We sell to the technicians who run fibre in data centres and street cabinets. Most of their faults are dirt on an LC end face, and swabs are slow and get used twice. I want a pocket pen that cleans the end face dry in one push, both inside an adapter on the panel and on a loose plug. Each push must wipe the whole face with unused material. They should feel when a clean is complete and notice when the pen is finished. I need at least 450 cleans per pen, after which it's thrown away, so it has to be cheap. We expect 200,000 a year.

It must suit LC adapters to IEC 61754-20: port 4.69 mm square, alignment sleeve 1.25 mm bore in a 2.9 mm holder. The holder's mouth lies up to 10 mm behind the port's front, and the glass 3.6 to 4.0 mm behind that mouth. A loose plug's ferrule is 1.249 mm and stands 1.8 mm out. On everyday panels they want a short, steady nose, under 60 mm out from the hand. Some ports sit 50 mm down behind cables where no hand fits, and the same pen must reach those with nothing extra to carry. Closed, keep it under 210 mm long, 20 mm thick and 30 g. Press on the glass with 1 to 4 N however hard the user shoves, and keep the push under 15 N. It should survive 40 N when someone leans on it in a port. Dust must stay off the cleaning end between jobs, and the cover mustn't get lost.

We're a plastics firm with a toolroom, small and mid-size presses, ultrasonic welding, pad printing and an assembly line. Around us are turners, stampers, spring winders, extruders, die casters and textile suppliers.

## Design

**What the glass needs**

The wiping material has to reach the bottom of a 1.25 mm sleeve, so it rides on something thinner than that. A fresh pad for each push would need a magazine behind a 1.2 mm stem. A continuous thread goes out along the stem, across its face and back, and needs only a supply reel and a take-up reel. I choose 0.2 mm polyester microfibre. A band through the centre of a disc sweeps the whole disc in half a turn, so each push must also turn the stem by about 180 degrees. It must then turn back, or the two runs would wind round each other a little more every time.

The push must not reach the glass directly. The head sits on its own buffer spring, and a guide tip seats on the sleeve holder and takes the rest of the hand's force. The head stands 5.5 mm past the guide's seat. With 0.2 mm of nozzle end play, glass at 3.6 to 4.0 mm pushes it back by 1.7 to 2.1 mm, of the 2.5 mm it has.

**Two reaches, one pen**

A fixed long nose would not lengthen the pen, because the mechanism could sit at the front of a shorter housing. But it would break the 60 mm limit on everyday panels and leave a thin tube exposed. A clip-on extension is something extra to carry. So the whole mechanism slides 35 mm inside the housing and latches at either end. The length adds up as 82.5 mm of mechanism frame with its rear stop, 35.5 mm of sliding room, 10 mm of housing nose, 46.5 mm of nozzle and guide, and 9 mm of cap and lid: 183.5 mm.

The reels are 9.6 mm across. Side by side they take 19.2 mm before any wall, which breaks the 20 mm limit. They lie in line, 13 mm apart.

**One stroke, three jobs**

The frame latches to the housing. A carriage under it holds reels, shaft and nozzle. When the guide tip seats, nozzle and carriage stand still while housing and frame move on by 8 mm. A return spring restores them.

*Feed.* A rack on the frame turns a 14-tooth, module 0.5 pinion on the take-up axle: 8 / 3.5 rad = 131 degrees. Its pawls drive a 20-tooth ring in the reel. After 8 degrees of gap, six whole teeth remain, or 108 degrees. That draws 4.5 mm of thread on the bare hub and about 7.5 mm on a full one, always more than the 1.2 mm face. At 6 mm on average, 3.2 m gives about 530 pushes. A check finger holds the take-up reel, and a like one drags on the supply.

*Turn.* The shaft carries a barrel with two helical flats of 13.6 mm lead, and a collar in the frame's yoke runs along it: 8 / 13.6 x 360 = 212 degrees. I estimate that 187 reach the head after play. A single pin in a groove would push the shaft sideways; two opposed lugs don't.

*Signal.* A finger on the carriage snaps over a ridge at 7.55 mm. The sixth tooth is done at (108 + 8) / 131 x 8 = 7.1 mm, so a click means that the thread has moved. The thread is tied to both reels to stop an empty pen short of its click, though its stretch may defeat that.

**Spring forces in the right order**

The buffer spring (0.3 mm wire, 11 coils) has a rate of 0.53 N/mm and 4 mm of preload: 2.1 N at rest, 3.4 N at the end of its travel. The guide tip's spring adds up to 0.8 N. The return spring (0.5 mm wire, 22 coils) gives 0.32 N/mm, so 4.7 N at rest and 7.2 N at full stroke. In a port the head and guide need 3.2 + 0.8 = 4.0 N, under 4.7 N, so the head is seated before the feed starts. The cap goes on with about 3.5 N, and the guide tip adds 0.8 N: 4.3 N, too near 4.7 N to be sure that the feed stays still. To be tested; a softer finger in the cap would widen the gap.

**The latch and the long nose**

A tongue in the frame carries the button and two ears that stand in notches in the housing. The flanks are square, so a push can't cam the ears out. I design for 50 N. In the extended place the ears take all of it: each overlaps its notch by 1.35 mm over about 1.1 mm of height, which gives 17 MPa on the ABS. The tongue's waist is 4.2 x 1.1 mm, and the load acts 0.9 mm above its middle. That is 11 MPa direct plus 53 MPa bending, 64 MPa in all, about where acetal yields. At the brief's 40 N it is 51 MPa. Shoulders 0.1 mm under the housing's lips catch the tongue as it curls, so the true figure should be lower.

Extended, 81.5 mm of nozzle and guide tip stands free. Taken as a 5 mm tube with a 3.5 mm bore, pinned at both ends, it buckles at about 95 N.

**Pieces and tools**

At this volume everything but springs and thread is injection moulded. The housing is one ABS tube rather than two shells, so there is no seam in the grip and one core sets all the guiding faces. That core needs half a degree of draft over 120 mm, which would leave the mechanism loose at the rear. Parallel rails, 12.6 mm apart, guide the 12.3 mm frame and carriage instead. An ABS plug is welded into the rear.

Frame, carriage, reels, shaft, head, nozzle and guide tip are acetal, for sliding and springing. Pinion and cam collar are PA6, so that they don't run acetal on acetal. The shaft is 88 mm long and its two thread runs lie in open channels that the mould halves form; a core pin that long and 1.4 mm thick would bend. Cap and lid are clear PP. A TPU tether ties the cap to the housing; its 95 mm let the cap clear the extended pen.

With the cap on and its lid open, a 1.3 mm bore centres a loose ferrule on the head. The return spring is music wire, the other two stainless; they and the thread are bought.

**Assembly**

Wind the supply reel. Put spring and guide tip into the nozzle. Screw the collar onto the shaft, needle the thread through, add buffer spring and head, lead the thread over the head, tie it to the take-up reel, and slide the nozzle on. Lay this in the carriage with reels and pinion, add the return spring and lay the frame on top. The housing slides over from the front, and the plug is welded in. Cap, lid and tether follow.

**Check against the brief**

- Whole face wiped: to be tested. The 187 degrees is an estimate, with little to spare over 180.
- Unused material each push: missed, since each push begins on used thread. At least 4.5 mm is wound up. Up to 2.1 mm of that only takes up the slack that the head's retreat leaves in the used run, so about 2.4 mm crosses the glass during the stroke. The head also touches down on the last push's thread before the feed starts. On a bare hub the old thread has left the 1.2 mm face only after (8 + (2.1 + 1.2) / 4.5 x 108) / 131 x 8 = 5.3 mm of the push. The stem then turns back by about 187 degrees with the head still on the glass, so fresh thread sweeps the whole face last. Whether it takes off all that the old thread leaves is to be tested. For unused thread alone to touch the glass, the feed must run while the head is off it, which needs a new drive that the model doesn't have yet. What drives it has to be worked out: before the head lands only the guide tip moves, against 0.8 N at most, where the thread asks 2.9 N of the hand; and with the cap on, for a loose plug, the guide tip doesn't move at all.
- 450 cleans: about 530 by calculation. Wind evenness is to be tested, since nothing spreads the used thread along its hub.
- Felt completion and end of life: the first is to be tested, the second isn't shown. One more feed stretches the last 0.3 m of thread by only 7.5 / 300 = 2.5%, which polyester bears, so an empty pen can still click. Anyone who forces an empty pen will break the thread or the feed, and then it clicks without cleaning. It needs a lock that blocks the stroke once the supply reel is bare, which isn't in the model yet.
- LC port: met. The nozzle's end is 4.4 mm in a 4.69 mm port, and its 4.85 mm cap bead stays 1 mm outside the deepest port. MU plugs share the 1.25 mm ferrule, but I haven't checked their adapters.
- Nose under 60 mm: met, 52 mm with the guide tip sprung out.
- 50 mm deep ports: met, 62.8 mm with the stroke spent and 10 mm of nose in the port.
- Size: met, 183.5 mm long of 210 and 17.4 mm of 20 over the button, with the soft tether hanging beside it.
- Mass: met, 25 g of 30 g.
- 1 to 4 N on the glass: the spring gives 2.9 N on a loose plug and up to 3.2 N in a port. I estimate that thread tension takes up to 1.3 N of it, leaving 1.6 N at worst. To be tested.
- Push under 15 N: about 7.2 for the spring, 1.7 for the cam and 2.9 for the thread, 11.8 N, with the click on top. To be tested.
- 40 N: latch and nozzle hold a straight push by calculation, at 51 of about 64 MPa and 40 of 95 N. To be tested at the extended latch and at the rear plug's weld, which takes the push in the short place. Sideways the nozzle fails: 40 N at its tip gives 40 x 34 / 9.3 = 146 MPa at the rear of the 5 mm tube, over twice acetal's yield. That stays open until a metal tube is designed in for the whole nozzle; a thicker section won't do, since the port leaves the 4.4 mm end no room to grow.
- Dust: cap and lid cover the head, but nothing is sealed and the button's slot is open. To be tested.
- Cover not lost: the tether holds it; the pull that its two ends stand is to be tested.
- Cheap: not costed. Fourteen moulds are the price of it. They, the pieces and the threading have to be priced at 200,000 a year before tools are ordered.

design.py (build123d, millimetres) builds the pieces and their assembly, and ends with product, the parts list, where each made piece names the folder of its shop programs. Its other words: bodies: what moves as one, the first standing still; joins: how the copies of a body hold; joints: a tree, each at 0 in the pose drawn; after: joints that move first; holds_by: the pair that keeps a setting, or hand, or load; flexible: thin and springy; stops: copies that meet at the end of a range; couples: gears, screws, belts and cables; followers: pushed along until they touch; springs: their two ends; cables: drawn only; order: each copy with the way it comes from, and how far; show: about six seconds of the product at work; stands: false if it is held, hung or bolted down; comes_out: pulls right out; slings: cloth or cord fast to two bodies; bends: pressed aside as the other moves; in_place: wound, tied or threaded where it sits; limbs: a latch, tab or flap that bends as part of its piece; yearly: how many are made in a year; spec: the ratings, loads, sizes and flows of such a product; lead: screwed in along its way; tools: tool points with their payload; tolerances: datums, sizes and fits that matter, by piece. Part 1 of 2:

FILE: design.py
"""One-click fibre cleaner pen for LC and MU ferrules.

In the pieces, X runs toward the tip and Z toward the button.
"""
from math import acos, cos, degrees, pi, radians, sin, tan

from build123d import *


DRAFT = 0.5
SLOPE = tan(radians(DRAFT))
PLAY = 0.1  # a side, on what slides or turns
THIN = 0.8  # flanges, ribs and fingers
EXTENSION = 35
STROKE, HEAD_TRAVEL = 8, 2.5
OVERRUN = 0.5  # the frame can pass the front notches by this, so the ears always reach them
AXIS_HEIGHT = 23.15

# Housing
HALF, BEVEL, BODY_L = 8.5, 1.75, 120
NOSE_L, NOSE_D = 8, 8.2
SLOT_X, SLOT_L, SLOT_W = 2.5, 54, 4.5
NOTCH_X, NOTCH_L, NOTCH_W = 8.2, 2.1, 7.5
SCOOP_R, SCOOP_DEPTH = 12, 0.55
CHEVRON_X, CHEVRON_PITCH, CHEVRON_L, CHEVRON_POINT, CHEVRON_HALF, CHEVRON_DEPTH = 107.5, 5.5, 4, 2.8, 5.3, 0.3
WALL, RAIL, RAIL_W, RAIL_AT, SHOULDER = 1.15, 6.3, 0.8, 4.6, 5.5  # parallel rails guide the works in the drafted bore
PANEL_X, PANEL_END, PANEL_W, PANEL_DEPTH = 5, 118.5, 8.5, 0.2
LIP_Z, BEARING_X = 6.9, 118  # underside of the lips beside the slot; rear end of the ribs that guide the nozzle
PLUG_T, GATE_POCKET = 1.2, 0.25
ANCHOR_X, ANCHOR_Z = 123.5, -5.4  # the tether's hole

# Frame
TONGUE_W, TONGUE_END, TONGUE_TOP = 4.2, 20, 7.1
EAR_L, EAR_TOP, BUTTON_L, BUTTON_TOP, WEDGE_TOP = 1.8, 8, 2.8, 8.9, 7.6
PLATE, SPRING_X, CORNER, TONGUE_ROOT, WINDOW_HALF = 1.1, 2.8, 0.6, 19, 3.9
WAIST_X, ROOT_T, PAD_TOP, PAD_END = 12, 1.75, 6.65, 30  # the tongue thickens into a pad, and 4 N free its ears
RIB_X, RIB_Y, RIB_W, RIB_Z = 11, 4.15, 0.85, 3.15
CLICK_AT, CLICK_L, CLICK_H, CLICK_ROOT, CLICK_Y, CLICK_RISE = 7.55, 11, 2.8, 1.4, 4.25, 0.65  # it clicks after the feed's last tooth
UNIT = RAIL - 0.15  # half the width of frame and carriage, whose tolerances stack between the rails
CEILING, FRAME_L = UNIT - PLATE, BEARING_X - EXTENSION - OVERRUN

# Carriage and thread feed
CARRIAGE_X, CARRIAGE_L, SIDE, BACK_WALL, POST_D = 26, 55, 1, 1.4, 3.4
TAKE_UP_X, SUPPLY_X, GATE_X, BULKHEAD_X, CROSS_WALL_X = 11.5, 24.5, 31.3, 33, 49.2  # from the carriage's rear
AXLE_D, FINGER_L, FINGER_H, FINGER_PRELOAD = 2.9, 7.5, 1, 0.15
PEG_D, PEG_X, PEG_Y, PEG_TOP, GATE_Y, GATE_W, BRACE_TOP = 1.2, 4.4, 3.8, 1.5, 1.1, 1, -0.9
MODULE, TEETH, PRESSURE_ANGLE, BACKLASH, RACK_TEETH, RACK_ADDENDUM = 0.5, 14, 20, 0.08, 7, 0.6
RATCHET_TEETH, RATCHET_DEPTH, WHEEL_R, RING_R = 20, 0.3, 3, 4
EYELET_D, EYELETS = 0.8, [(-0.8, 3.6), (0.8, 3.6)]
REEL_D, HUB_D, WHEEL_H, WINDING_H, RING_H = 9.6, 4.6, 1.3, 3.5, 1.7
PAWL_R, PAWL_T, PAWL_H = 3.1, 0.6, 1.1
PAWL_ROOT, PAWL_KNEE, PAWL_TIP, PAWL_GAP = 10, 94, 108, 8  # degrees; the gap lies between a pawl at rest and its tooth
PINION_HUB_R, PAWL_TOP, GEAR_Z, GEAR_H = 2.1, 1.3, 2.1, 1.5
THREAD_D, PACK_D = 0.2, 8.1  # 3.2 m of thread on the reel, for 530 pushes; 0.3 m more runs over the head
FLOOR, RING_Z = SIDE - UNIT, WHEEL_H + WINDING_H + 2 * THIN
PITCH_R, RATCHET_PITCH = MODULE * TEETH / 2, 360 / RATCHET_TEETH

# Shaft, head and springs
LEAD = 13.6  # 212 degrees a push, of which 187 reach the head; at friction 0.3 the cam takes 1.7 N of the return spring
BARREL_D, BARREL_CORE, BARREL_X, BARREL_END = 5, 3.1, 1.5, 13.7
THRUST_D, NECK_D, NECK_SEAT, STOP_D, END_FLOAT, JOURNAL_D, JOURNAL_END, STEM_D = 2.2, 3, 1.2, 6, 0.6, 5, 19, 2.8
CAM_X, CAM_T, CAM_RELIEF, CAM_NOTCH, YOKE_T, YOKE_Z = 4.1, 2.4, 3.8, 0.5, 1.2, -1.5
CHANNEL_W, WEB, BORE_END, FORK_W = 0.7, 0.7, 16, 1
HEAD_D = 1.2  # enters the 1.25 sleeve of an LC adapter, IEC 61754-20
HEAD_OUT, COLLAR_D, COLLAR_L, COLLAR_FLAT, LAND_D, LAND_L, FACE_GROOVE = 5.5, 2.7, 1, 1.1, 1.9, 0.5, 0.08
TAIL_L, TAIL_T, TAIL_H = 14.5, 0.9, 1.4
RETURN_SPRING = dict(wire=0.5, outer=5, active_coils=22, free_length=38, fitted_length=CARRIAGE_X - SPRING_X)  # 4.7 to 7.2 N
BUFFER_SPRING = dict(wire=0.3, outer=2.6, active_coils=11, free_length=12, fitted_length=8)  # 2.1 to 3.4 N, of which the thread takes up to 1.3
GUIDE_SPRING = dict(wire=0.2, outer=2.5, active_coils=13, free_length=13, fitted_length=4)  # 0.3 to 0.8 N
SHAFT_X = CARRIAGE_X + BULKHEAD_X + SIDE
SHAFT_BORE = [(0, 1.6), (BORE_END, 1.4), (BORE_END, 0)]

# Nozzle and guide tip
ROOT_D, ROOT_END, CONE_D, CONE_L = 7, 129, 5.7, 1.7
STEP_D, STEP_END, TUBE_D, TUBE_END = 5.3, 140, 5, 161
END_D, NOZZLE_END = 4.4, 172.5  # enters the 4.69 port of an LC adapter, IEC 61754-20
BEAD_X, BEAD_D = 162.4, 4.85  # holds the cap, and stays outside the deepest port
BEAD = [(BEAD_X - 0.2, END_D), (BEAD_X, BEAD_D), (BEAD_X + 0.1, BEAD_D), (BEAD_X + 0.4, END_D)]
GUIDE_D, GUIDE_L = 4.3, 2
CUP_D, CUP_DEPTH = 3.05, 0.7  # centres on the 2.9 sleeve holder of an LC adapter, IEC 61754-20
FLANGE_T, FLANGE_W, SHANK_D, SHANK_L, SPLIT_L, BARB_L, BARB_H = 1.3, 8.8, 2.8, 10.5, 5, 1, 0.35
SOCKET_D, THROAT_D, THROAT_L = SHANK_D + 0.15, 1.5, 0.7
NOZZLE_X, SOCKET_X = CARRIAGE_X + CROSS_WALL_X, NOZZLE_END - SHANK_L - GUIDE_SPRING["fitted_length"]
THROAT_X = SOCKET_X - THROAT_L
HEAD_X = THROAT_X - (LAND_D - THROAT_D) / 4 - LAND_L - COLLAR_L  # the head's land rests in the throat's funnel
SHAFT_END, TIP_X = HEAD_X - BUFFER_SPRING["fitted_length"], NOZZLE_END + GUIDE_L - CUP_DEPTH + HEAD_OUT
GUIDE_BORE = [(GUIDE_L, CUP_D + 0.5), (GUIDE_L - CUP_DEPTH / 2, CUP_D), (GUIDE_L - CUP_DEPTH, CUP_D), (GUIDE_L - CUP_DEPTH, HEAD_D + PLAY),
              (0.5 - SHANK_L, HEAD_D + 2 * PLAY), (-SHANK_L, 1.9)]
NOZZLE_BORE = [(NOZZLE_END, 0), (NOZZLE_END, SOCKET_D), (SOCKET_X, SOCKET_D), (SOCKET_X, THROAT_D), (THROAT_X, THROAT_D), (THROAT_X - 0.4, 3.1),
               (ROOT_END, 3.6), (ROOT_END - 2, 4.3), (NOZZLE_X, JOURNAL_D + 2 * PLAY), (NOZZLE_X, 0)]

# Cap, lid and tether: three mouldings in place of one with a film hinge
CAP_X, CAP_L, CAP_HALF, CAP_BEVEL = 161.5, 16, 3.1, 0.5
LID_L, LID_ROOM, HINGE_Y, KNUCKLE_R, LUG_W, CHEEK_W = 6, 2.3, -4.4, 1.25, 1, 1.1
PIVOT_D, DETENT_R, DETENT_AT = 1.1, 0.3, 140  # past this angle a pip on the lug keeps the lid open
FERRULE_BORE, FUNNEL_D, FUNNEL_L = 1.3, 2.5, 0.5  # takes the 1.249 ferrule of an LC plug, IEC 61754-20
SPOUT_D, SPOUT_L, SPIGOT_L, STUD_X, STUD_D, EYE_D = 3.4, 2.3, 1.4, 2, 1.4, 3
CATCH_X, CATCH_L, CATCH_W, CATCH_H = 0.8, 1.8, 1.4, 0.16  # about 5 N open the lid
CAP_SEAT = NOZZLE_END + GUIDE_L - CAP_X  # the bore's shoulder holds the guide tip back
GRIP_W, GRIP_L, SLIT_W = 2.6, 3.3, 0.5  # the cap goes on and off with 3.5 N, under the return spring's preload
MOUTH_L = BEAD_X - CAP_X + 0.25
CAP_BORE = [(0, 0), (0, BEAD_D + 0.05), (MOUTH_L, BEAD_D + 0.05), (MOUTH_L + 0.25, END_D + PLAY), (CAP_SEAT, END_D + PLAY),
            (CAP_SEAT, 2.4), (CAP_L - 2, 2.3), (CAP_L - 1, FERRULE_BORE + 0.05),
            (CAP_L + SPOUT_L - FUNNEL_L, FERRULE_BORE), (CAP_L + SPOUT_L, FUNNEL_D), (CAP_L + SPOUT_L, 0)]
STRAND_D, TETHER_Z, KNOT, NECK_L = 0.8, -3.55, (-4.3, -3.1), 6.5  # strand and loop meet at the knot, measured from the stud
ELBOW = (-8.5, -1)  # slack behind the nozzle: 95 of tether let the cap off the extended pen
WAVE = [(0.5, 3, 42), (13.5, 2.5, -157), (10, 14, 22), (0.5, 2.1, 176), (10, 3.6, -108), (0.2, 5, -40), (4.7, 3, 60)]  # straight, radius, turn
LOOP = [(11.5, 2.3, 196)]


def polar(r, angle):
    return r * cos(radians(angle)), r * sin(radians(angle))


def outline(points, plane=Plane.XY):
    return Face(Wire.make_polygon([plane.from_local_coords(p) for p in points]))


def profile(points, origin=0):
    """Half section about X through (x, diameter) points."""
    return outline([(x - origin, d / 2) for x, d in points])


def strip(x0, x1, y0, y1, z):
    return outline([(x0, y0), (x1, y0), (x1, y1), (x0, y1)], Plane.XY.offset(z))


def octagon(x, half, bevel, crowned=False):
    """Bevelled square across X. If crowned, two sides are drafted away from z = 0."""
    flat = half - bevel
    side = [(half - flat * SLOPE, -flat), (half, 0), (half - flat * SLOPE, flat)] if crowned else [(half, -flat), (half, flat)]
    points = [(flat, -half), *side, (flat, half)]
    return outline(points + [(-y, -z) for y, z in points], Plane.YZ.offset(x))


def cradle(x, d, way=1):
    """Round seat across X, flared open along Z."""
    with BuildSketch(Plane.YZ.offset(x)) as seat:
        Circle(d / 2)
        Polygon((-d / 2, 0), (d / 2, 0), (d / 2 + 0.4, way * RAIL), (-d / 2 - 0.4, way * RAIL), align=None)
    return seat.sketch


def saw_teeth(root, tip, z, start, ramp):
    """Ratchet outline: going anticlockwise from start, a step from root to tip, a ramp over that share of the pitch, a land."""
    tooth = ((root, 0), (tip, 0), (root, ramp))
    return outline([polar(r, start + (k + share) * RATCHET_PITCH) for k in range(RATCHET_TEETH) for r, share in tooth], Plane.XY.offset(z))


def twisted_bar(d, core, x0, x1):
    """Round bar along X with two left-handed helical flats, which face along Y at x = 0."""
    section = Face.make_rect(core, 2 * d, Plane.YZ.offset(x0)).rotate(Axis.X, -360 * x0 / LEAD)
    with BuildPart() as bar:
        add(Solid.extrude_linear_with_rotation(section, (x0, 0, 0), (x1 - x0, 0, 0), -360 * (x1 - x0) / LEAD))
        revolve(profile([(x0, 0), (x0, d), (x1, d), (x1, 0)]), Axis.X, mode=Mode.INTERSECT)
    return bar.part


def course(start, heading, bends):
    """A flat path of straights and arcs."""
    with BuildLine() as path:
        for straight, radius, turn in bends:
            line = PolarLine(start, straight, heading)
            start, heading = JernArc(line @ 1, line % 1, radius, turn) @ 1, heading + turn
    return path.wire()


def housing_bore():
    """The room in the housing; the ribs in its nose stop the frame"""
    with BuildPart() as room:
        loft([octagon(0, HALF - WALL, THIN), octagon(BODY_L, RAIL, 0.4)])
        loft([octagon(BODY_L, SHOULDER, 1), octagon(ANCHOR_X, ROOT_D / 2 + 0.3, 1)])
        with BuildSketch(Plane.YZ.offset(PLUG_T)):
            with PolarLocations(RAIL + WALL / 2, 4), Locations((0, RAIL_AT), (0, -RAIL_AT)):
                Rectangle(WALL, RAIL_W)
        extrude(amount=BODY_L - PLUG_T, mode=Mode.SUBTRACT)
        # Lips give the ears the same depth in both pairs of notches
        for way in (1, -1):
            extrude(strip(PLUG_T, SLOT_X + SLOT_L, way * SLOT_W / 2, way * RAIL_AT, LIP_Z), WALL, dir=(0, 0, 1), mode=Mode.SUBTRACT)
        # Four ribs carry the nozzle's root to the end of the stroke
        with BuildSketch(Plane.YZ.offset(BEARING_X)), PolarLocations(SHOULDER, 4, 45):
            Rectangle(6, SIDE)
        extrude(amount=ANCHOR_X - BEARING_X, mode=Mode.SUBTRACT)
        for z, d, end in ((0, ROOT_D + 2 * PLAY, BODY_L + NOSE_L), (ANCHOR_Z, 1.65, ANCHOR_X), (ANCHOR_Z, STRAND_D + 2 * PLAY, BODY_L + NOSE_L)):
            with BuildSketch(Plane.YZ.offset(BEARING_X)), Locations((0, z)):
                Circle(d / 2)
            extrude(amount=end - BEARING_X)
    return room.part


def make_housing():
    stations = [(NOTCH_X, 0), (NOTCH_X + EXTENSION, 0)]
    corners = [-65, -25, 0, 25, 65, 115, 155, 180, 205, 245, 295]
    with BuildPart() as part:
        # Body, and a nose whose facets blend into a round mouth; the long edges are left sharp
        extrude(octagon(0, HALF, BEVEL, crowned=True), BODY_L)
        fillet(part.edges().group_by(Axis.X)[0], 0.4)
        with BuildLine(Plane.YZ.offset(BODY_L + NOSE_L), mode=Mode.PRIVATE) as mouth:
            for a, b in zip(corners, corners[1:]):
                CenterArc((0, 0), NOSE_D / 2, a, b - a)
        add(Solid.make_loft([octagon(BODY_L, HALF, BEVEL, crowned=True).outer_wire(), mouth.wire()], ruled=True))
        add(housing_bore(), mode=Mode.SUBTRACT)
        # Slot, with notches and a thumb scoop at the standard and the extended place
        with BuildSketch(Plane.XY.offset(HALF)):
            with Locations((SLOT_X + SLOT_L / 2, 0)):
                Rectangle(SLOT_L, SLOT_W)
            with Locations(stations):
                Rectangle(NOTCH_L, NOTCH_W)
        extrude(amount=RAIL - HALF, mode=Mode.SUBTRACT)
        with Locations((0, 0, HALF + SCOOP_R - SCOOP_DEPTH)), Locations(stations):
            Cylinder(SCOOP_R, 2 * HALF, rotation=(90, 0, 0), mode=Mode.SUBTRACT)
        # A long, shallow panel in the upper side
        with BuildSketch(Plane.XZ.offset(-HALF)) as panel:
            with Locations(((PANEL_X + PANEL_END) / 2, 0)):
                Rectangle(PANEL_END - PANEL_X, PANEL_W)
            fillet(panel.vertices().group_by(Axis.X)[0], 4)
            fillet(panel.vertices().group_by(Axis.X)[-1], 1)
        extrude(amount=PANEL_DEPTH, mode=Mode.SUBTRACT)
        # Chevron grips
        for x in (CHEVRON_X, CHEVRON_X + CHEVRON_PITCH):
            back = [(x, CHEVRON_HALF), (x + CHEVRON_POINT, 0), (x, -CHEVRON_HALF)]
            front = [(u + CHEVRON_L, v) for u, v in reversed(back)]
            extrude(outline(back + front, Plane.XY.offset(HALF)), -CHEVRON_DEPTH, mode=Mode.SUBTRACT)
    return part.part


def make_end_plug():
    """Closes the rear and stops the works at the standard place; it seats on the rails' ends"""
    with BuildPart() as part:
        extrude(octagon(0, HALF - WALL, THIN), PLUG_T)  # its rim is welded in by ultrasound; the bead that melts is left off
        revolve(profile([(0, 0), (0, 3), (GATE_POCKET, 2.4), (GATE_POCKET, 0)]), Axis.X, mode=Mode.SUBTRACT)  # room for the gate's scar
    return part.part


def make_frame():
    half, ear_half = TONGUE_W / 2, (NOTCH_W - SLOT_W + TONGUE_W) / 2
    ear_x, button_x = NOTCH_X - EAR_L / 2, NOTCH_X - BUTTON_L / 2
    ridge, dedendum = CARRIAGE_X - CLICK_L - CLICK_AT, RIB_Y - PITCH_R
    with BuildPart() as part:
        # Plate, rear wall with the spring's seat, side ribs, and the lip that stops the carriage
        extrude(strip(PLUG_T, FRAME_L, -UNIT, UNIT, CEILING), PLATE)
        chamfer(part.edges().filter_by(Axis.X).group_by(Axis.Z)[-1], CORNER)
        extrude(strip(PLUG_T, SPRING_X + CEILING * SLOPE, -UNIT, UNIT, CEILING), -CEILING - UNIT, taper=DRAFT)
        chamfer(part.edges().filter_by(Axis.X).group_by(Axis.Z)[0], CORNER)
        extrude(strip(SPRING_X - 0.5, SPRING_X + 1.2, -3.8, 3.8, CEILING), -UNIT, taper=DRAFT)
        extrude(cradle(SPRING_X, RETURN_SPRING["outer"] + 3 * PLAY, -1), 2, mode=Mode.SUBTRACT)
        for y in (CEILING, -CEILING - SIDE):
            extrude(strip(SPRING_X - 0.5, CARRIAGE_X - STROKE - 0.5, y, y + SIDE, CEILING), -4, taper=DRAFT)
        extrude(strip(CARRIAGE_X + CARRIAGE_L, FRAME_L, -CEILING, CEILING, CEILING), -1.2)
        # Click ridge: a long rise and a steep drop
        crest = [(ridge - 0.4, CEILING + PLAY), (ridge, CLICK_Y), (ridge + 1.9, CEILING + PLAY)]
        extrude(outline(crest, Plane.XY.offset(CEILING)), -CLICK_H - 1)
        # Latch: a tongue in a window, with two ears and the button
        extrude(strip(button_x - 1, TONGUE_ROOT, -WINDOW_HALF, WINDOW_HALF, UNIT), -PLATE, mode=Mode.SUBTRACT)
        extrude(strip(SLOT_X + 2 * PLAY, button_x - 1, -half, half, UNIT), TONGUE_TOP - UNIT)
        tongue = [(button_x, -half), (TONGUE_END - 0.8, -half), (TONGUE_END, 0), (TONGUE_END - 0.8, half), (button_x, half)]
        extrude(outline(tongue, Plane.XY.offset(TONGUE_TOP)), -PLATE)
        wedge = [(NOTCH_X, TONGUE_TOP), (NOTCH_X, WEDGE_TOP), (WAIST_X, TONGUE_TOP), (TONGUE_ROOT, TONGUE_TOP),
                 (TONGUE_ROOT, TONGUE_TOP - ROOT_T), (WAIST_X, TONGUE_TOP - PLATE)]
        extrude(outline(wedge, Plane.XZ), half, both=True)
        pad = [(TONGUE_ROOT, UNIT), (TONGUE_ROOT, PAD_TOP), (TONGUE_ROOT + 3, PAD_TOP), (PAD_END, UNIT)]
        extrude(outline(pad, Plane.XZ), WINDOW_HALF, both=True)
        extrude(strip(ear_x, ear_x + 2 * EAR_L, -ear_half, ear_half, TONGUE_TOP - PLATE), THIN)
        extrude(strip(ear_x, ear_x + EAR_L, -ear_half, ear_half, UNIT), EAR_TOP - UNIT)
        extrude(strip(button_x, button_x + BUTTON_L, -half, half, UNIT), BUTTON_TOP - UNIT)
        fillet(part.edges().group_by(Axis.Z)[-1], 0.8)
        with Locations((NOTCH_X, 0, BUTTON_TOP)), GridLocations(0, 1, 1, 3):
            Box(BUTTON_L, 0.3, 0.3, rotation=(45, 0, 0), mode=Mode.SUBTRACT)  # grip
        # Two ribs run on from the side ribs, stiffen the tongue's root and hold the reels down; one carries the rack
        for way in (1, -1):
            for end, width in ((NOZZLE_X - STROKE - 1, RIB_W), (CARRIAGE_X - STROKE - 1, RIB_W + SIDE / 2)):
                extrude(strip(RIB_X, end, way * RIB_Y, way * (RIB_Y + width), RIB_Z), CEILING - RIB_Z, dir=(0, 0, 1))
        with BuildSketch(Plane.XY.offset(RIB_Z)):
            with Locations([(CARRIAGE_X + TAKE_UP_X - (k - 1) * pi * MODULE, -RIB_Y) for k in range(RACK_TEETH)]):
                root = pi * MODULE / 2 - BACKLASH + 2 * dedendum * tan(radians(PRESSURE_ANGLE))
                Trapezoid(root, dedendum + RACK_ADDENDUM, 90 - PRESSURE_ANGLE, align=(Align.CENTER, Align.MIN))
        extrude(amount=CEILING - RIB_Z)
        # A yoke carries the cam collar along, takes its torque on both sides, and lets it centre itself on the barrel
        x, pocket = SHAFT_X + CAM_X, (CAM_T + PLAY) / 2
        extrude(strip(x - pocket - YOKE_T, x + pocket + YOKE_T, -RIB_Y - RIB_W, RIB_Y + RIB_W, CEILING), YOKE_Z - CEILING, taper=DRAFT)
        extrude(strip(x - pocket, x + pocket, -RIB_Y, RIB_Y, CEILING), YOKE_Z - CEILING, taper=-DRAFT, mode=Mode.SUBTRACT)
        extrude(cradle(x, STOP_D + 4 * PLAY, -1), CAM_T + YOKE_T, both=True, mode=Mode.SUBTRACT)
    return part.part

def make_cam_collar():
    """Two opposed lugs on the barrel's flanks turn the shaft with no side load; alike from both faces"""
    bore, gap = BARREL_D + 2 * PLAY, BARREL_CORE + 2 * PLAY
    with BuildPart() as part:
        with BuildSketch(Plane.YZ):
            RectangleRounded(2 * (RIB_Y - PLAY), 2 * (CEILING - 2 * PLAY), CORNER)
        extrude(amount=CAM_T / 2, both=True)
        chamfer(part.edges().filter_by(Plane.YZ), 0.3)
        add(twisted_bar(bore, gap, -CAM_T, CAM_T), mode=Mode.SUBTRACT)
        # Each lug keeps one flank toward each face, for the push and the return
        with BuildSketch(Plane.YZ):
            Circle(bore / 2)
            Rectangle(gap + PLAY, bore, mode=Mode.INTERSECT)
            Circle(CAM_RELIEF / 2)
            with PolarLocations(RIB_Y - PLAY, 2):
                Rectangle(2 * CAM_NOTCH, 3 * CAM_NOTCH)  # room for the gate's scar
        extrude(amount=CAM_T, both=True, mode=Mode.SUBTRACT)
    return part.part

def make_carriage():
    inner, mid_wall = UNIT - SIDE - PLAY, UNIT - SIDE / 2
    post_l, finger_y, click_y = RETURN_SPRING["fitted_length"] - STROKE, -WHEEL_R, CLICK_Y - THIN
    with BuildPart() as part:
        # Open box
        for height in (CEILING, -UNIT):
            extrude(strip(0, CARRIAGE_L, -UNIT, UNIT, 0), height, taper=DRAFT)
        chamfer(part.edges().group_by(Axis.Z)[0], CORNER)
        extrude(strip(BACK_WALL, CARRIAGE_L - SIDE, -inner, inner, FLOOR), 2 * UNIT, taper=-DRAFT, mode=Mode.SUBTRACT)
        for y in (RIB_Y, -RIB_Y - RIB_W):
            extrude(strip(0, 2 * BACK_WALL, y - 2 * PLAY, y + RIB_W + PLAY, CLICK_H), RIB_Z, mode=Mode.SUBTRACT)  # for the frame's ribs
        # Seats of the shaft and the nozzle; the shaft's small end bears on the bulkhead, round the thread's gate
        for x, t, top in ((BULKHEAD_X, SIDE + NECK_SEAT, RIB_Z), (CROSS_WALL_X, SIDE, CEILING)):
            extrude(strip(x + FLOOR * SLOPE, x + t - FLOOR * SLOPE, -mid_wall, mid_wall, FLOOR), top - 3 * PLAY - FLOOR, taper=DRAFT)
        for x, d in ((BULKHEAD_X + SIDE / 2, GATE_W), (BULKHEAD_X + 2 * SIDE, NECK_D), (CROSS_WALL_X + SIDE / 2, ROOT_D), (CARRIAGE_L - SIDE / 2, ROOT_D)):
            extrude(cradle(x, d + 2 * PLAY), SIDE, both=True, mode=Mode.SUBTRACT)
        # For each reel an axle, and over a window a check finger, drawn into the wheel by its preload
        for x in (TAKE_UP_X, SUPPLY_X):
            with BuildSketch(Plane.XY.offset(FLOOR)), Locations((x, 0)):
                Circle(AXLE_D / 2)
            extrude(amount=CEILING - 3 * PLAY - FLOOR, taper=DRAFT)
            extrude(strip(x - FINGER_L, x + 1, finger_y - 2 * THIN, finger_y + 1.4, FLOOR), -SIDE, mode=Mode.SUBTRACT)
            extrude(strip(x - FINGER_L - SIDE, x - FINGER_L, -mid_wall, 0, FLOOR), FINGER_H)
            finger = [(-FINGER_L, -THIN), (-0.02, -THIN), (-0.02, RATCHET_DEPTH + FINGER_PRELOAD), (-1, 0), (-FINGER_L, 0)]
            extrude(outline([(x + u, finger_y + v) for u, v in finger], Plane.XY.offset(FLOOR)), FINGER_H)
        # Pegs lead the used thread clear of the fresh pack, and both runs into the shaft
        with BuildSketch(Plane.XY.offset(FLOOR)):
            with Locations((TAKE_UP_X + PEG_X, PEG_Y), (SUPPLY_X + PEG_X, PEG_Y), (GATE_X, GATE_Y), (GATE_X, -GATE_Y)):
                Circle(PEG_D / 2)
        extrude(amount=PEG_TOP - FLOOR, taper=DRAFT)
        # Ribs below the thread brace the two pegs round which the used run turns sharply
        for brace in (strip(GATE_X, BULKHEAD_X + SIDE / 2, GATE_Y - THIN / 2, GATE_Y + THIN / 2, FLOOR),
                      strip(SUPPLY_X + PEG_X - THIN / 2, SUPPLY_X + PEG_X + THIN / 2, PEG_Y, mid_wall, FLOOR)):
            extrude(brace, BRACE_TOP - FLOOR, taper=DRAFT)
        # The spring's post, whose end stops the stroke, stands here and not on the frame
        revolve(profile([(SIDE / 2, 0), (SIDE / 2, POST_D), (0.5 - post_l, POST_D), (-post_l, POST_D - 1), (-post_l, 0)]), Axis.X)
        # Click finger
        extrude(outline([(SIDE / 2, click_y), (SIDE / 2, click_y + CLICK_ROOT), (0.55 - CLICK_L, CLICK_Y), (-CLICK_L, CLICK_Y + CLICK_RISE),
                         (-THIN - CLICK_L, CLICK_Y), (-THIN - CLICK_L, click_y)]), CLICK_H)
    return part.part


def make_reel():
    """Supply and take-up reel alike: check wheel, spool, and a ratchet ring for the pinion's pawls."""
    with BuildPart() as part:
        extrude(saw_teeth(WHEEL_R - RATCHET_DEPTH, WHEEL_R, 0, -90, 0.9), WHEEL_H)
        for z, d, h in ((WHEEL_H, REEL_D, THIN), (WHEEL_H + THIN, HUB_D, WINDING_H), (RING_Z - THIN, REEL_D, THIN + RING_H)):
            with BuildSketch(Plane.XY.offset(z)):
                Circle(d / 2)
            extrude(amount=h)
        extrude(saw_teeth(RING_R, RING_R - RATCHET_DEPTH, RING_Z, PAWL_TIP + PAWL_GAP, 0.45), RING_H, mode=Mode.SUBTRACT)
        with BuildSketch():
            Circle(AXLE_D / 2 + PLAY)
        extrude(amount=RING_Z, taper=DRAFT, mode=Mode.SUBTRACT)
        # The thread is tied through two eyelets in each reel, so a spent pen stops short of its click
        with BuildSketch(Plane.XY.offset(WHEEL_H)), Locations(EYELETS):
            Circle(EYELET_D / 2)
        extrude(amount=THIN, mode=Mode.SUBTRACT)
    return part.part


def make_pinion():
    base, root, tip = PITCH_R * cos(radians(PRESSURE_ANGLE)), PITCH_R - RACK_ADDENDUM - PLAY, PITCH_R + MODULE
    involute = {r: degrees(tan(acos(base / r)) - acos(base / r)) for r in (base, PITCH_R, tip)}
    flank = [polar(r, 90 / TEETH + involute[PITCH_R] - angle) for r, angle in involute.items()]
    inside, outside = PAWL_R - PAWL_T / 2, PAWL_R + PAWL_T / 2
    heel, middle = PAWL_ROOT - 18, PAWL_TIP / 2
    with BuildSketch() as pawl:
        with BuildLine():
            Polyline(polar(inside, PAWL_ROOT), polar(PINION_HUB_R - 0.2, PAWL_ROOT + 8), polar(PINION_HUB_R - 0.2, heel - 6), polar(outside, heel))
            ThreePointArc(polar(outside, heel), polar(outside, middle), polar(outside, PAWL_KNEE))
            Polyline(polar(outside, PAWL_KNEE), polar(RING_R - 0.02, PAWL_TIP), polar(PAWL_R, PAWL_TIP), polar(inside, PAWL_KNEE))
            ThreePointArc(polar(inside, PAWL_KNEE), polar(inside, middle), polar(inside, PAWL_ROOT))
        make_face()
    with BuildSketch() as tooth:
        with BuildLine():
            Polyline((root - 0.2, 0), (root - 0.2, 0.7 * flank[0][1]), flank[0])
            ThreePointArc(*flank)
            Line(flank[2], (flank[2][0], 0))
            mirror(about=Plane.XZ)
        make_face()
    with BuildPart() as part:
        with BuildSketch():
            Circle(PINION_HUB_R)
        extrude(amount=GEAR_Z)
        with BuildSketch(Plane.XY.offset(PAWL_TOP)), PolarLocations(0, 2):
            add(pawl.sketch)
        extrude(amount=-PAWL_H)
        with BuildSketch(Plane.XY.offset(GEAR_Z)):
            Circle(root)
            with PolarLocations(0, TEETH, 180 / TEETH - 90):
                add(tooth.sketch)
        extrude(amount=GEAR_H)
        with BuildSketch():
            Circle(AXLE_D / 2 + PLAY - RING_Z * SLOPE)
        extrude(amount=GEAR_Z + GEAR_H, taper=DRAFT, mode=Mode.SUBTRACT)
    return part.part


def make_shaft():
    length, fork_x, stop_x = SHAFT_END - SHAFT_X, HEAD_X - TAIL_L - HEAD_TRAVEL - SHAFT_X, NOZZLE_X - END_FLOAT - SHAFT_X
    fork = [(fork_x, FORK_W / 2), (length - 0.5, FORK_W / 2), (length, FORK_W / 2 + 0.2)]
    with BuildPart() as part:
        revolve(profile([(0, 0), (0, THRUST_D), (0.3, NECK_D), (BARREL_END, NECK_D), (BARREL_END, STOP_D), (stop_x, STOP_D), (stop_x, JOURNAL_D),
                         (JOURNAL_END, JOURNAL_D), (JOURNAL_END + 1.5, STEM_D), (length, STEM_D), (length, 0)]), Axis.X)
        # Two-start cam barrel
        with Locations((CAM_X, 0, 0)):
            add(twisted_bar(BARREL_D, BARREL_CORE, BARREL_X - CAM_X, BARREL_END - CAM_X))
        # The bore opens in line into two open channels, so a straight needle draws each run of thread through
        revolve(profile([(0, 0), *SHAFT_BORE]), Axis.X, mode=Mode.SUBTRACT)
        for way in (1, -1):
            channel = strip(BARREL_END + 1.1, length + 1, -CHANNEL_W / 2, CHANNEL_W / 2, way * WEB / 2)
            extrude(channel, way * STOP_D / 2, taper=-10, mode=Mode.SUBTRACT)
        # The fork that turns the head, with a lead-in
        extrude(outline(fork + [(x, -y) for x, y in reversed(fork)]), STEM_D, both=True, mode=Mode.SUBTRACT)
    return part.part


def make_head():
    length, land_x = TIP_X - HEAD_X, COLLAR_L + LAND_L
    tail = [(0, 0.5), (-4, TAIL_H / 2), (1 - TAIL_L, TAIL_H / 2), (-TAIL_L, WEB / 2)]
    with BuildPart() as part:
        revolve(profile([(0, 0), (0, COLLAR_D), (COLLAR_L - 0.2, COLLAR_D), (COLLAR_L, COLLAR_D - 0.4), (COLLAR_L, LAND_D), (land_x, LAND_D),
                         (land_x + (LAND_D - HEAD_D) / 4, HEAD_D), (length - 0.15, HEAD_D), (length, HEAD_D - 0.3), (length, 0)]), Axis.X)
        extrude(strip(0, COLLAR_L, COLLAR_FLAT, COLLAR_D, 0), COLLAR_D, both=True, mode=Mode.SUBTRACT)  # room for the gate's scar
        # The thread runs out in one groove, across the face in a shallow one, and back in the other
        for way in (1, -1):
            extrude(outline([(0, way * WEB / 2), (0.7, way * 1.4), (-0.7, way * 1.4)], Plane.YZ), length, dir=(1, 0, 0), mode=Mode.SUBTRACT)
        with Locations((length + THREAD_D - FACE_GROOVE, 0, 0)):
            Cylinder(THREAD_D, HEAD_D, mode=Mode.SUBTRACT)
        # Flat tail, long enough to stand in the shaft's fork while the spring is still free
        extrude(outline(tail + [(x, -z) for x, z in reversed(tail)], Plane.XZ), TAIL_T / 2, both=True)
    return part.part


def make_nozzle():
    window = NOZZLE_END - SHANK_L - NOZZLE_X
    with BuildPart() as part:
        revolve(profile([(NOZZLE_X, 0), (NOZZLE_X, ROOT_D), (ROOT_END, ROOT_D), (ROOT_END + CONE_L, CONE_D), (ROOT_END + CONE_L, STEP_D),
                         (STEP_END, STEP_D), (STEP_END + 0.2, TUBE_D), (TUBE_END, TUBE_D), (TUBE_END + 0.3, END_D), *BEAD,
                         (NOZZLE_END - 0.3, END_D), (NOZZLE_END, GUIDE_D - PLAY), (NOZZLE_END, 0)], NOZZLE_X), Axis.X)
        # Two flanges key it between the carriage's walls
        for x in (SIDE + 2 * PLAY, CARRIAGE_L - CROSS_WALL_X - SIDE - FLANGE_T):
            extrude(strip(x, x + FLANGE_T, -FLANGE_W / 2, FLANGE_W / 2, 0), CEILING - PLAY, both=True, taper=DRAFT)
        # Bore, and a slot in which the guide tip's barb runs
        revolve(profile(NOZZLE_BORE, NOZZLE_X), Axis.X, mode=Mode.SUBTRACT)
        extrude(strip(window - 2 * PLAY, window + BARB_L + HEAD_OUT, -0.6, 0.6, 0), -END_D, mode=Mode.SUBTRACT)
    return part.part


def make_guide_tip():
    """Sprung sheath: it covers the head until the adapter or the cap pushes it back."""
    r, hook = SHANK_D / 2, BARB_L - SHANK_L
    with BuildPart() as part:
        revolve(profile([(-SHANK_L, SHANK_D - 0.2), (0.3 - SHANK_L, SHANK_D), (0, SHANK_D), (0, GUIDE_D - 0.2), (0.2, GUIDE_D),
                         (GUIDE_L - 0.3, GUIDE_D), (GUIDE_L, GUIDE_D - 0.2), *GUIDE_BORE]), Axis.X)
        # The shank's end is split, and one leg has a barb
        barb = [(-SHANK_L, 0.4 - r), (-SHANK_L, 0.1 - r), (hook - 0.2, -r - BARB_H), (hook, -r - BARB_H), (hook, 0.4 - r)]
        extrude(outline(barb, Plane.XZ), 0.5, both=True)
        extrude(strip(-SHANK_L, SPLIT_L - SHANK_L, -r, r, 0), 0.3, both=True, mode=Mode.SUBTRACT)
    return part.part


def cap_bore():
    """The room in the cap; two short slits at its mouth free a finger, whose hook snaps behind the nozzle's bead"""
    x, crest, root = BEAD_X - CAP_X, -(END_D + PLAY) / 2, -BEAD_D / 2 - PLAY
    hook = [(0, crest - 2 * PLAY), (x - 0.3, crest), (x - 0.2, crest), (x + 0.05, root), (0, root)]
    with BuildPart() as room:
        revolve(profile(CAP_BORE), Axis.X)
        extrude(outline(hook), GRIP_W / 2, both=True, mode=Mode.SUBTRACT)
        for z in (GRIP_W / 2, -GRIP_W / 2 - SLIT_W):
            extrude(strip(0, GRIP_L, -CAP_HALF, 0, z), SLIT_W)
    return room.part


def make_cap():
    end, fit = CAP_L + SPOUT_L, LID_ROOM - 0.04
    with BuildPart() as part:
        extrude(octagon(0, CAP_HALF, CAP_BEVEL, crowned=True), CAP_L)
        revolve(profile([(CAP_L, 0), (CAP_L, SPOUT_D), (end - 0.3, SPOUT_D), (end, SPOUT_D - 0.2), (end, 0)]), Axis.X)
        # A spigot centres the lid, and has the catch opposite the hinge
        spigot = [(0, -fit), (CATCH_X, -fit), (SPIGOT_L, 0.2 - fit), (SPIGOT_L, fit - 0.2), (CATCH_X, fit), (0, fit)]
        extrude(outline([(CAP_L + x, y) for x, y in spigot]), fit, both=True)
        catch = [(0, fit - 0.1), (CATCH_X - 0.1, LID_ROOM + CATCH_H), (CATCH_X, LID_ROOM + CATCH_H), (CATCH_L, fit - 0.3), (CATCH_L, 1)]
        extrude(outline([(CAP_L + x, y) for x, y in catch]), CATCH_W / 2, both=True)
        add(cap_bore(), mode=Mode.SUBTRACT)
        # Hinge lug with two pivots
        with BuildSketch():
            Polygon((CAP_L - 2.2, 0.2 - CAP_HALF), (CAP_L - KNUCKLE_R, HINGE_Y), (CAP_L, HINGE_Y), (CAP_L, 0.2 - CAP_HALF), align=None)
            with Locations((CAP_L, HINGE_Y)):
                Circle(KNUCKLE_R - PLAY)
                with Locations(polar(KNUCKLE_R - PLAY, 90 - DETENT_AT)):
                    Circle(DETENT_R)
        extrude(amount=LUG_W / 2, both=True)
        with Locations((CAP_L, HINGE_Y)):
            Cylinder(PIVOT_D / 2, LUG_W + 2 * (PLAY + CHEEK_W))
        # The tether's eye is stretched over this headed stud
        stud = [(0, 0), (STUD_D / 2, 0), (STUD_D / 2, -1), (STUD_D / 2 + 0.2, -1.1), (STUD_D / 2 - 0.2, -1.5), (0, -1.5)]
        revolve(outline([(STUD_X + r, z - CAP_HALF) for r, z in stud], Plane.XZ), Axis((STUD_X, 0, 0), (0, 0, 1)))
    return part.part


def lid_pocket():
    """The closed room in the lid, with a blind dimple for the cap's catch"""
    with BuildPart() as room:
        with BuildSketch(Plane.YZ):
            Rectangle(2 * LID_ROOM, 2 * LID_ROOM)
        extrude(amount=LID_L - 1)
        draft(room.faces().filter_by(Axis.X, reverse=True), Plane.YZ, DRAFT)
        dimple = [(0, LID_ROOM - CATCH_H), (CATCH_X, LID_ROOM + CATCH_H + 0.06), (2 * CATCH_X, LID_ROOM - CATCH_H)]
        extrude(outline(dimple), CATCH_W / 2 + PLAY, both=True)
    return room.part


def make_cap_lid():
    with BuildPart() as part:
        extrude(octagon(0, CAP_HALF, CAP_BEVEL, crowned=True), LID_L)
        add(lid_pocket(), mode=Mode.SUBTRACT)
        extrude(strip(LID_L - 2, LID_L - 1, -1, CAP_HALF - CAP_BEVEL, -CAP_HALF), -0.6)  # thumb tab
        # Two slit cheeks clip onto the cap's pivots in place of a film hinge, which can't be moulded shut
        with BuildSketch(Plane.XY.offset(LUG_W / 2 + PLAY), Plane.XY.offset(-LUG_W / 2 - PLAY - CHEEK_W)):
            Polygon((0, HINGE_Y), (KNUCKLE_R - PLAY, HINGE_Y), (2.2, 0.2 - CAP_HALF), (0, 0.2 - CAP_HALF), align=None)
            with Locations((0, HINGE_Y)):
                Circle(KNUCKLE_R)
                Circle((PIVOT_D + PLAY) / 2, mode=Mode.SUBTRACT)
                Polygon((0, 0.25), (-KNUCKLE_R, 0.65), (-KNUCKLE_R, -0.65), (0, -0.25), align=None, mode=Mode.SUBTRACT)
        extrude(amount=CHEEK_W)
    return part.part


def tether_path():
    """The wave, and its run behind the nozzle into the nose"""
    anchor = Vector(ANCHOR_X - PLAY - CAP_X - STUD_X, 0, ANCHOR_Z - TETHER_Z)
    wave, mouth = course(KNOT, 185, WAVE), anchor + (3.5, 0, 0)
    with BuildLine() as path:
        add(wave)
        Spline(wave @ 1, mouth, tangents=[wave % 1, (-1, 0, 0)])
        Line(mouth, anchor)
    return path.wire()


def make_tether():
    strand, knot, elbow = tether_path(), Vector(KNOT), Vector(ELBOW)
    fork, half = knot + polar(NECK_L, -97), -TETHER_Z - CAP_HALF
    loop = course(fork - (half, 0), 237, LOOP)
    with BuildLine() as lanyard:
        add(loop)
        TangentArc(loop @ 1, fork + (half, 0), tangent=loop % 1)
    with BuildPart() as part:
        for path in (strand, lanyard.wire()):
            sweep(Face(Wire.make_circle(STRAND_D / 2, Plane(path @ 0, x_dir=(0, 0, 1), z_dir=path % 0))), path)
        with BuildSketch():
            # Swollen neck between loop and strand
            with Locations(knot + (0.2, -1.8)):
                Ellipse(1, 2.7)
            with Locations(fork):
                Polygon((-1, 0), (0.9, -0.3), (1.4, 3), (0.4, 3), (0, 1.6), align=None)
            # Eye for the cap's stud
            Circle(EYE_D / 2)
            SlotCenterPoint(elbow / 2, elbow, 1)
            SlotCenterPoint((elbow + knot) / 2, knot, 1.2)
            Circle(STUD_D / 2 - PLAY, mode=Mode.SUBTRACT)
        extrude(amount=half, both=True)
        # Flat barb, which folds through the hole in the nose
        with BuildSketch(Plane(strand @ 1)):
            Polygon((0.1, -0.75), (0.1, 0.75), (-1.5, 0.3), (-1.5, -0.3), align=None)
        extrude(amount=0.3, both=True)
    return part.part


def sleeve(outer, bore, length):
    with BuildPart() as part:
        with BuildSketch():
            Circle(outer / 2)
            Circle(bore / 2, mode=Mode.SUBTRACT)
        extrude(amount=length)
    return part.part


def coil(spring):
    return sleeve(spring["outer"], spring["outer"] - 2 * spring["wire"], spring["fitted_length"])


def make_return_spring():
    return coil(RETURN_SPRING)


def make_buffer_spring():
    return coil(BUFFER_SPRING)


def make_guide_spring():
    return coil(GUIDE_SPRING)


def make_thread():
    return sleeve(PACK_D, HUB_D, WINDING_H)


PEN = Location((0, 0, AXIS_HEIGHT), (90, 0, 0))
TAKE_UP, SUPPLY, LID_X = CARRIAGE_X + TAKE_UP_X, CARRIAGE_X + SUPPLY_X, CAP_X + CAP_L

if __name__ == "__main__":
    reel = make_reel()
    assembly = Compound(children=[
        PEN * make_housing(),  # Housing-1
        PEN * make_end_plug(),  # End plug-1
        PEN * make_frame(),  # Frame-1
        PEN * Location((CARRIAGE_X, 0, 0)) * make_carriage(),  # Carriage-1
        PEN * Location((TAKE_UP, 0, FLOOR)) * reel,  # Reel-1
        PEN * Location((SUPPLY, 0, FLOOR)) * reel,  # Reel-2
        PEN * Location((SUPPLY, 0, FLOOR + WHEEL_H + THIN)) * make_thread(),  # Thread-1
        PEN * Location((TAKE_UP, 0, FLOOR + RING_Z)) * make_pinion(),  # Pinion-1
        PEN * Location((SHAFT_X, 0, 0)) * make_shaft(),  # Shaft-1
        PEN * Location((SHAFT_X + CAM_X, 0, 0)) * make_cam_collar(),  # Cam collar-1
        PEN * Location((HEAD_X, 0, 0)) * make_head(),  # Head-1
        PEN * Location((SPRING_X, 0, 0), (0, 90, 0)) * make_return_spring(),  # Return spring-1
        PEN * Location((SHAFT_END, 0, 0), (0, 90, 0)) * make_buffer_spring(),  # Buffer spring-1
        PEN * Location((SOCKET_X, 0, 0), (0, 90, 0)) * make_guide_spring(),  # Guide spring-1
        PEN * Location((NOZZLE_X, 0, 0)) * make_nozzle(),  # Nozzle-1
        PEN * Location((NOZZLE_END, 0, 0)) * make_guide_tip(),  # Guide tip-1
        PEN * Location((CAP_X, 0, 0)) * make_cap(),  # Cap-1
        PEN * Location((LID_X, 0, 0)) * make_cap_lid(),  # Cap lid-1
        PEN * Location((CAP_X + STUD_X, 0, TETHER_Z)) * make_tether(),  # Tether-1
    ])


def at(x, y=0, z=0):
    """A point of the pen in the product's frame."""
    return [x, -z, AXIS_HEIGHT + y]


FORWARD, BACK, OUT, IN, UP, DOWN = [1, 0, 0], [-1, 0, 0], [0, -1, 0], [0, 1, 0], [0, 0, 1], [0, 0, -1]
TURN = degrees(STROKE / PITCH_R)
FEED = (TURN - PAWL_GAP) // RATCHET_PITCH * RATCHET_PITCH  # the take-up reel keeps whole teeth: 4.5 mm of thread a push at first, 7.5 at last
RELEASE, CAP_OFF = 8, 26  # degrees of the button's tongue; mm that take the cap well clear of the head
SHAFT_BAND, BORE_BAND, GRIP_BAND = [-0.1, 0], [0, 0.1], [-0.04, 0.04]
RUN_Z, RUN_Y = (WEB + THREAD_D) / 2, PEG_Y + (PEG_D + THREAD_D) / 2
GATE_RUN_Y, FACE_RUN_X = GATE_Y - (PEG_D + THREAD_D) / 2, TIP_X - FACE_GROOVE + THREAD_D / 2
STEM_RUN = [("shaft", SHAFT_X + BORE_END, RUN_Z), ("shaft", HEAD_X - TAIL_L - 2 * HEAD_TRAVEL, RUN_Z),
            *[("head", HEAD_X - x, (TAIL_H + THREAD_D) / 2) for x in (TAIL_L - 1, 4)],
            *[("head", x, (HEAD_D - THREAD_D) / 2) for x in (THROAT_X, TIP_X - 1, FACE_RUN_X)]]
# Fresh thread goes out on the button's side: the two runs then twist a quarter turn each way, and never cross
THREAD_RUN = [("supply reel", Vector(SUPPLY, 0) + polar(PACK_D / 2, -50)), ("carriage", (CARRIAGE_X + GATE_X, -GATE_RUN_Y, 0)),
              *[(body, (x, 0, z)) for body, x, z in STEM_RUN], ("head", (FACE_RUN_X, 0, 0)),
              *[(body, (x, 0, -z)) for body, x, z in reversed(STEM_RUN)], ("carriage", (CARRIAGE_X + GATE_X, GATE_RUN_Y, 0)),
              *[("carriage", (x + PEG_X, RUN_Y, 0)) for x in (SUPPLY, TAKE_UP)], ("take-up reel", Vector(TAKE_UP, 0) + polar((HUB_D + THREAD_D) / 2, 110))]

product = {
    "name": "One-click fibre cleaner pen, LC",
    "yearly": 200000,
    "pieces": {
        "Housing": {"folder": "housing", "material": "ABS", "finish": "#1e2068 plastic"},
        "End plug": {"folder": "end_plug", "material": "ABS", "finish": "#1e2068 plastic"},
        "Frame": {"folder": "frame", "material": "acetal (POM)", "finish": "black plastic"},
        "Carriage": {"folder": "carriage", "material": "acetal (POM)", "finish": "white plastic"},
        "Reel": {"folder": "reel", "material": "acetal (POM)", "finish": "white plastic"},
        "Pinion": {"folder": "pinion", "material": "PA6", "finish": "grey plastic"},
        "Shaft": {"folder": "shaft", "material": "acetal (POM)", "finish": "white plastic"},
        "Cam collar": {"folder": "cam_collar", "material": "PA6", "finish": "grey plastic"},
        "Head": {"folder": "head", "material": "acetal (POM)", "finish": "white plastic"},
        "Nozzle": {"folder": "nozzle", "material": "acetal (POM)", "finish": "#1e2068 plastic"},
        "Guide tip": {"folder": "guide_tip", "material": "acetal (POM)", "finish": "white plastic"},
        "Cap": {"folder": "cap", "material": "PP", "finish": "clear", "flexible": True},  # only its finger springs
        "Cap lid": {"folder": "cap_lid", "material": "PP", "finish": "clear", "flexible": True},  # only the wall at the catch and the cheeks spring
        "Tether": {"folder": "tether", "material": "TPU", "finish": "clear", "flexible": True},
        "Return spring": {"folder": "return_spring", "material": "spring steel", "finish": "steel"},
        "Buffer spring": {"folder": "buffer_spring", "material": "stainless steel 304", "finish": "stainless steel"},
        "Guide spring": {"folder": "guide_spring", "material": "stainless steel 304", "finish": "stainless steel"},
        "Thread": {"bought": "polyester microfibre thread 0.2 mm x 3.5 m", "material": "polyester thread", "finish": "white plastic", "grams": 0.13},
    },
    "bodies": {"housing": ["Housing-1", "End plug-1"], "frame": ["Frame-1", "Cam collar-1"], "carriage": ["Carriage-1", "Nozzle-1"], "guide": ["Guide tip-1"],
               "shaft": ["Shaft-1"], "head": ["Head-1"], "pinion": ["Pinion-1"], "take-up reel": ["Reel-1"],
               "supply reel": ["Reel-2", "Thread-1"], "cap": ["Cap-1"], "lid": ["Cap lid-1"]},
    "joins": [["End plug-1", "Housing-1", "weld"], ["Thread-1", "Reel-2", "linked"], ["Tether-1", "Housing-1", "snap"]],
    "joints": [
        {"name": "extend", "type": "slide", "on": "housing", "moves": "frame", "at": at(NOTCH_X), "axis": FORWARD, "range": [0, EXTENSION + OVERRUN],
         "after": {"button": RELEASE}, "holds_by": ["button", "Housing-1"]},
        {"name": "push", "type": "slide", "on": "frame", "moves": "carriage", "at": at(CARRIAGE_X), "axis": BACK, "range": [0, STROKE]},
        {"name": "spin", "type": "hinge", "on": "carriage", "moves": "shaft", "at": at(SHAFT_X), "axis": FORWARD},
        {"name": "buffer", "type": "slide", "on": "shaft", "moves": "head", "at": at(HEAD_X), "axis": BACK, "range": [0, HEAD_TRAVEL]},
        {"name": "sheathe", "type": "slide", "on": "carriage", "moves": "guide", "at": at(NOZZLE_END), "axis": FORWARD, "range": [0, HEAD_OUT],
         "after": {"uncap": CAP_OFF}},
        {"name": "wind", "type": "hinge", "on": "carriage", "moves": "pinion", "at": at(TAKE_UP), "axis": OUT},
        # The take-up reel runs on the carriage's axle; this joint is its slip against the pinion while the check finger holds it
        {"name": "ratchet", "type": "hinge", "on": "pinion", "moves": "take-up reel", "at": at(TAKE_UP), "axis": OUT, "holds_by": ["pawl A", "Reel-1"]},
        {"name": "pay out", "type": "hinge", "on": "carriage", "moves": "supply reel", "at": at(SUPPLY), "axis": OUT, "holds_by": ["drag", "Reel-2"]},
        {"name": "uncap", "type": "slide", "on": "carriage", "moves": "cap", "at": at(CAP_X), "axis": FORWARD, "range": [0, CAP_OFF],
         "comes_out": True, "holds_by": ["Cap-1", "Nozzle-1"]},
        {"name": "lid", "type": "hinge", "on": "cap", "moves": "lid", "at": at(LID_X, HINGE_Y), "axis": IN, "range": [0, 205], "holds_by": ["Cap-1", "Cap lid-1"]},
    ],
    "stops": [{"joint": "extend", "at": 0, "between": ["Frame-1", "End plug-1"]},
              {"joint": "extend", "at": EXTENSION + OVERRUN, "between": ["Frame-1", "Housing-1"]},
              {"joint": "push", "at": 0, "between": ["Carriage-1", "Frame-1"]}, {"joint": "push", "at": STROKE, "between": ["Carriage-1", "Frame-1"]},
              {"joint": "buffer", "at": 0, "between": ["Head-1", "Nozzle-1"]}, {"joint": "buffer", "at": HEAD_TRAVEL, "between": ["Head-1", "Shaft-1"]},
              {"joint": "sheathe", "at": 0, "between": ["Guide tip-1", "Nozzle-1"]}, {"joint": "sheathe", "at": HEAD_OUT, "between": ["barb", "Nozzle-1"]},
              {"joint": "uncap", "at": 0, "between": ["Cap-1", "Guide tip-1"]}, {"joint": "lid", "at": 0, "between": ["Cap lid-1", "Cap-1"]}],
    "couples": [{"follows": "spin", "drive": "push", "ratio": 360 / LEAD, "between": ["Shaft-1", "Cam collar-1"]},
                {"follows": "wind", "drive": "push", "ratio": TURN / STROKE, "between": ["Pinion-1", "Frame-1"]}],
    "limbs": [
        {"name": "button", "of": "Frame-1", "at": at(TONGUE_ROOT, 0, UNIT - PLATE / 2), "axis": DOWN, "range": [0, 8.5],
         "box": [[NOTCH_X - BUTTON_L / 2 - PLAY, PLAY - WINDOW_HALF, CEILING - PLAY], [TONGUE_ROOT, WINDOW_HALF - PLAY, BUTTON_TOP + PLAY]]},
        {"name": "barb", "of": "Guide tip-1", "at": at(NOZZLE_END - SHANK_L + SPLIT_L, 0, -SHANK_D / 3), "axis": UP, "range": [0, 4],
         "box": [[-SHANK_L - PLAY, -SHANK_D, -SHANK_D], [SPLIT_L - SHANK_L - PLAY, SHANK_D, 0]]},
        {"name": "click", "of": "Carriage-1", "at": at(CARRIAGE_X, CLICK_Y, CLICK_H / 2), "axis": OUT, "range": [0, 4],
         "box": [[-CLICK_L - 1, CLICK_Y - THIN - PLAY, -PLAY], [-PLAY, CEILING, CLICK_H + PLAY]]},
        *[{"name": name, "of": "Carriage-1", "at": at(CARRIAGE_X + x - FINGER_L, -WHEEL_R - THIN / 2, FLOOR + FINGER_H / 2), "axis": IN, "range": [0, 4],
           "box": [[x - FINGER_L + PLAY / 2, -WHEEL_R - THIN - PLAY, FLOOR - PLAY], [x + PLAY, 0.6 - WHEEL_R, FLOOR + WHEEL_H]]}
          for name, x in (("check", TAKE_UP_X), ("drag", SUPPLY_X))],
        *[{"name": name, "of": "Pinion-1", "at": at(*(Vector(TAKE_UP, 0, FLOOR + RING_Z + PAWL_TOP - PAWL_H / 2) + polar(PAWL_R, PAWL_ROOT + turn))),
           "axis": OUT, "range": [0, 8], "box": [[-RING_R, y, 0], [RING_R, y + RING_R - PINION_HUB_R, PAWL_TOP + PLAY]]}
          for name, turn, y in (("pawl A", 0, PINION_HUB_R + PLAY / 2), ("pawl B", 180, -RING_R - PLAY / 2))],
    ],
    "followers": [{"joint": limb, "between": [limb, copy], "toward": -1} for limb, copy in
                  (("click", "Frame-1"), ("check", "Reel-1"), ("drag", "Reel-2"), ("pawl A", "Reel-1"), ("pawl B", "Reel-1"))],
    "springs": [{"copy": "Return spring-1", "from": ["frame", at(SPRING_X)], "to": ["carriage", at(CARRIAGE_X)]},
                {"copy": "Buffer spring-1", "from": ["shaft", at(SHAFT_END)], "to": ["head", at(HEAD_X)]},
                {"copy": "Guide spring-1", "from": ["carriage", at(SOCKET_X)], "to": ["guide", at(NOZZLE_END - SHANK_L)]}],
    "cables": [{"d": THREAD_D, "finish": "white plastic", "through": [[body, at(*point)] for body, point in THREAD_RUN]}],
    "bends": [["Cap lid-1", "Cap-1"]],
    "slings": [["Tether-1", "housing", "cap"]],
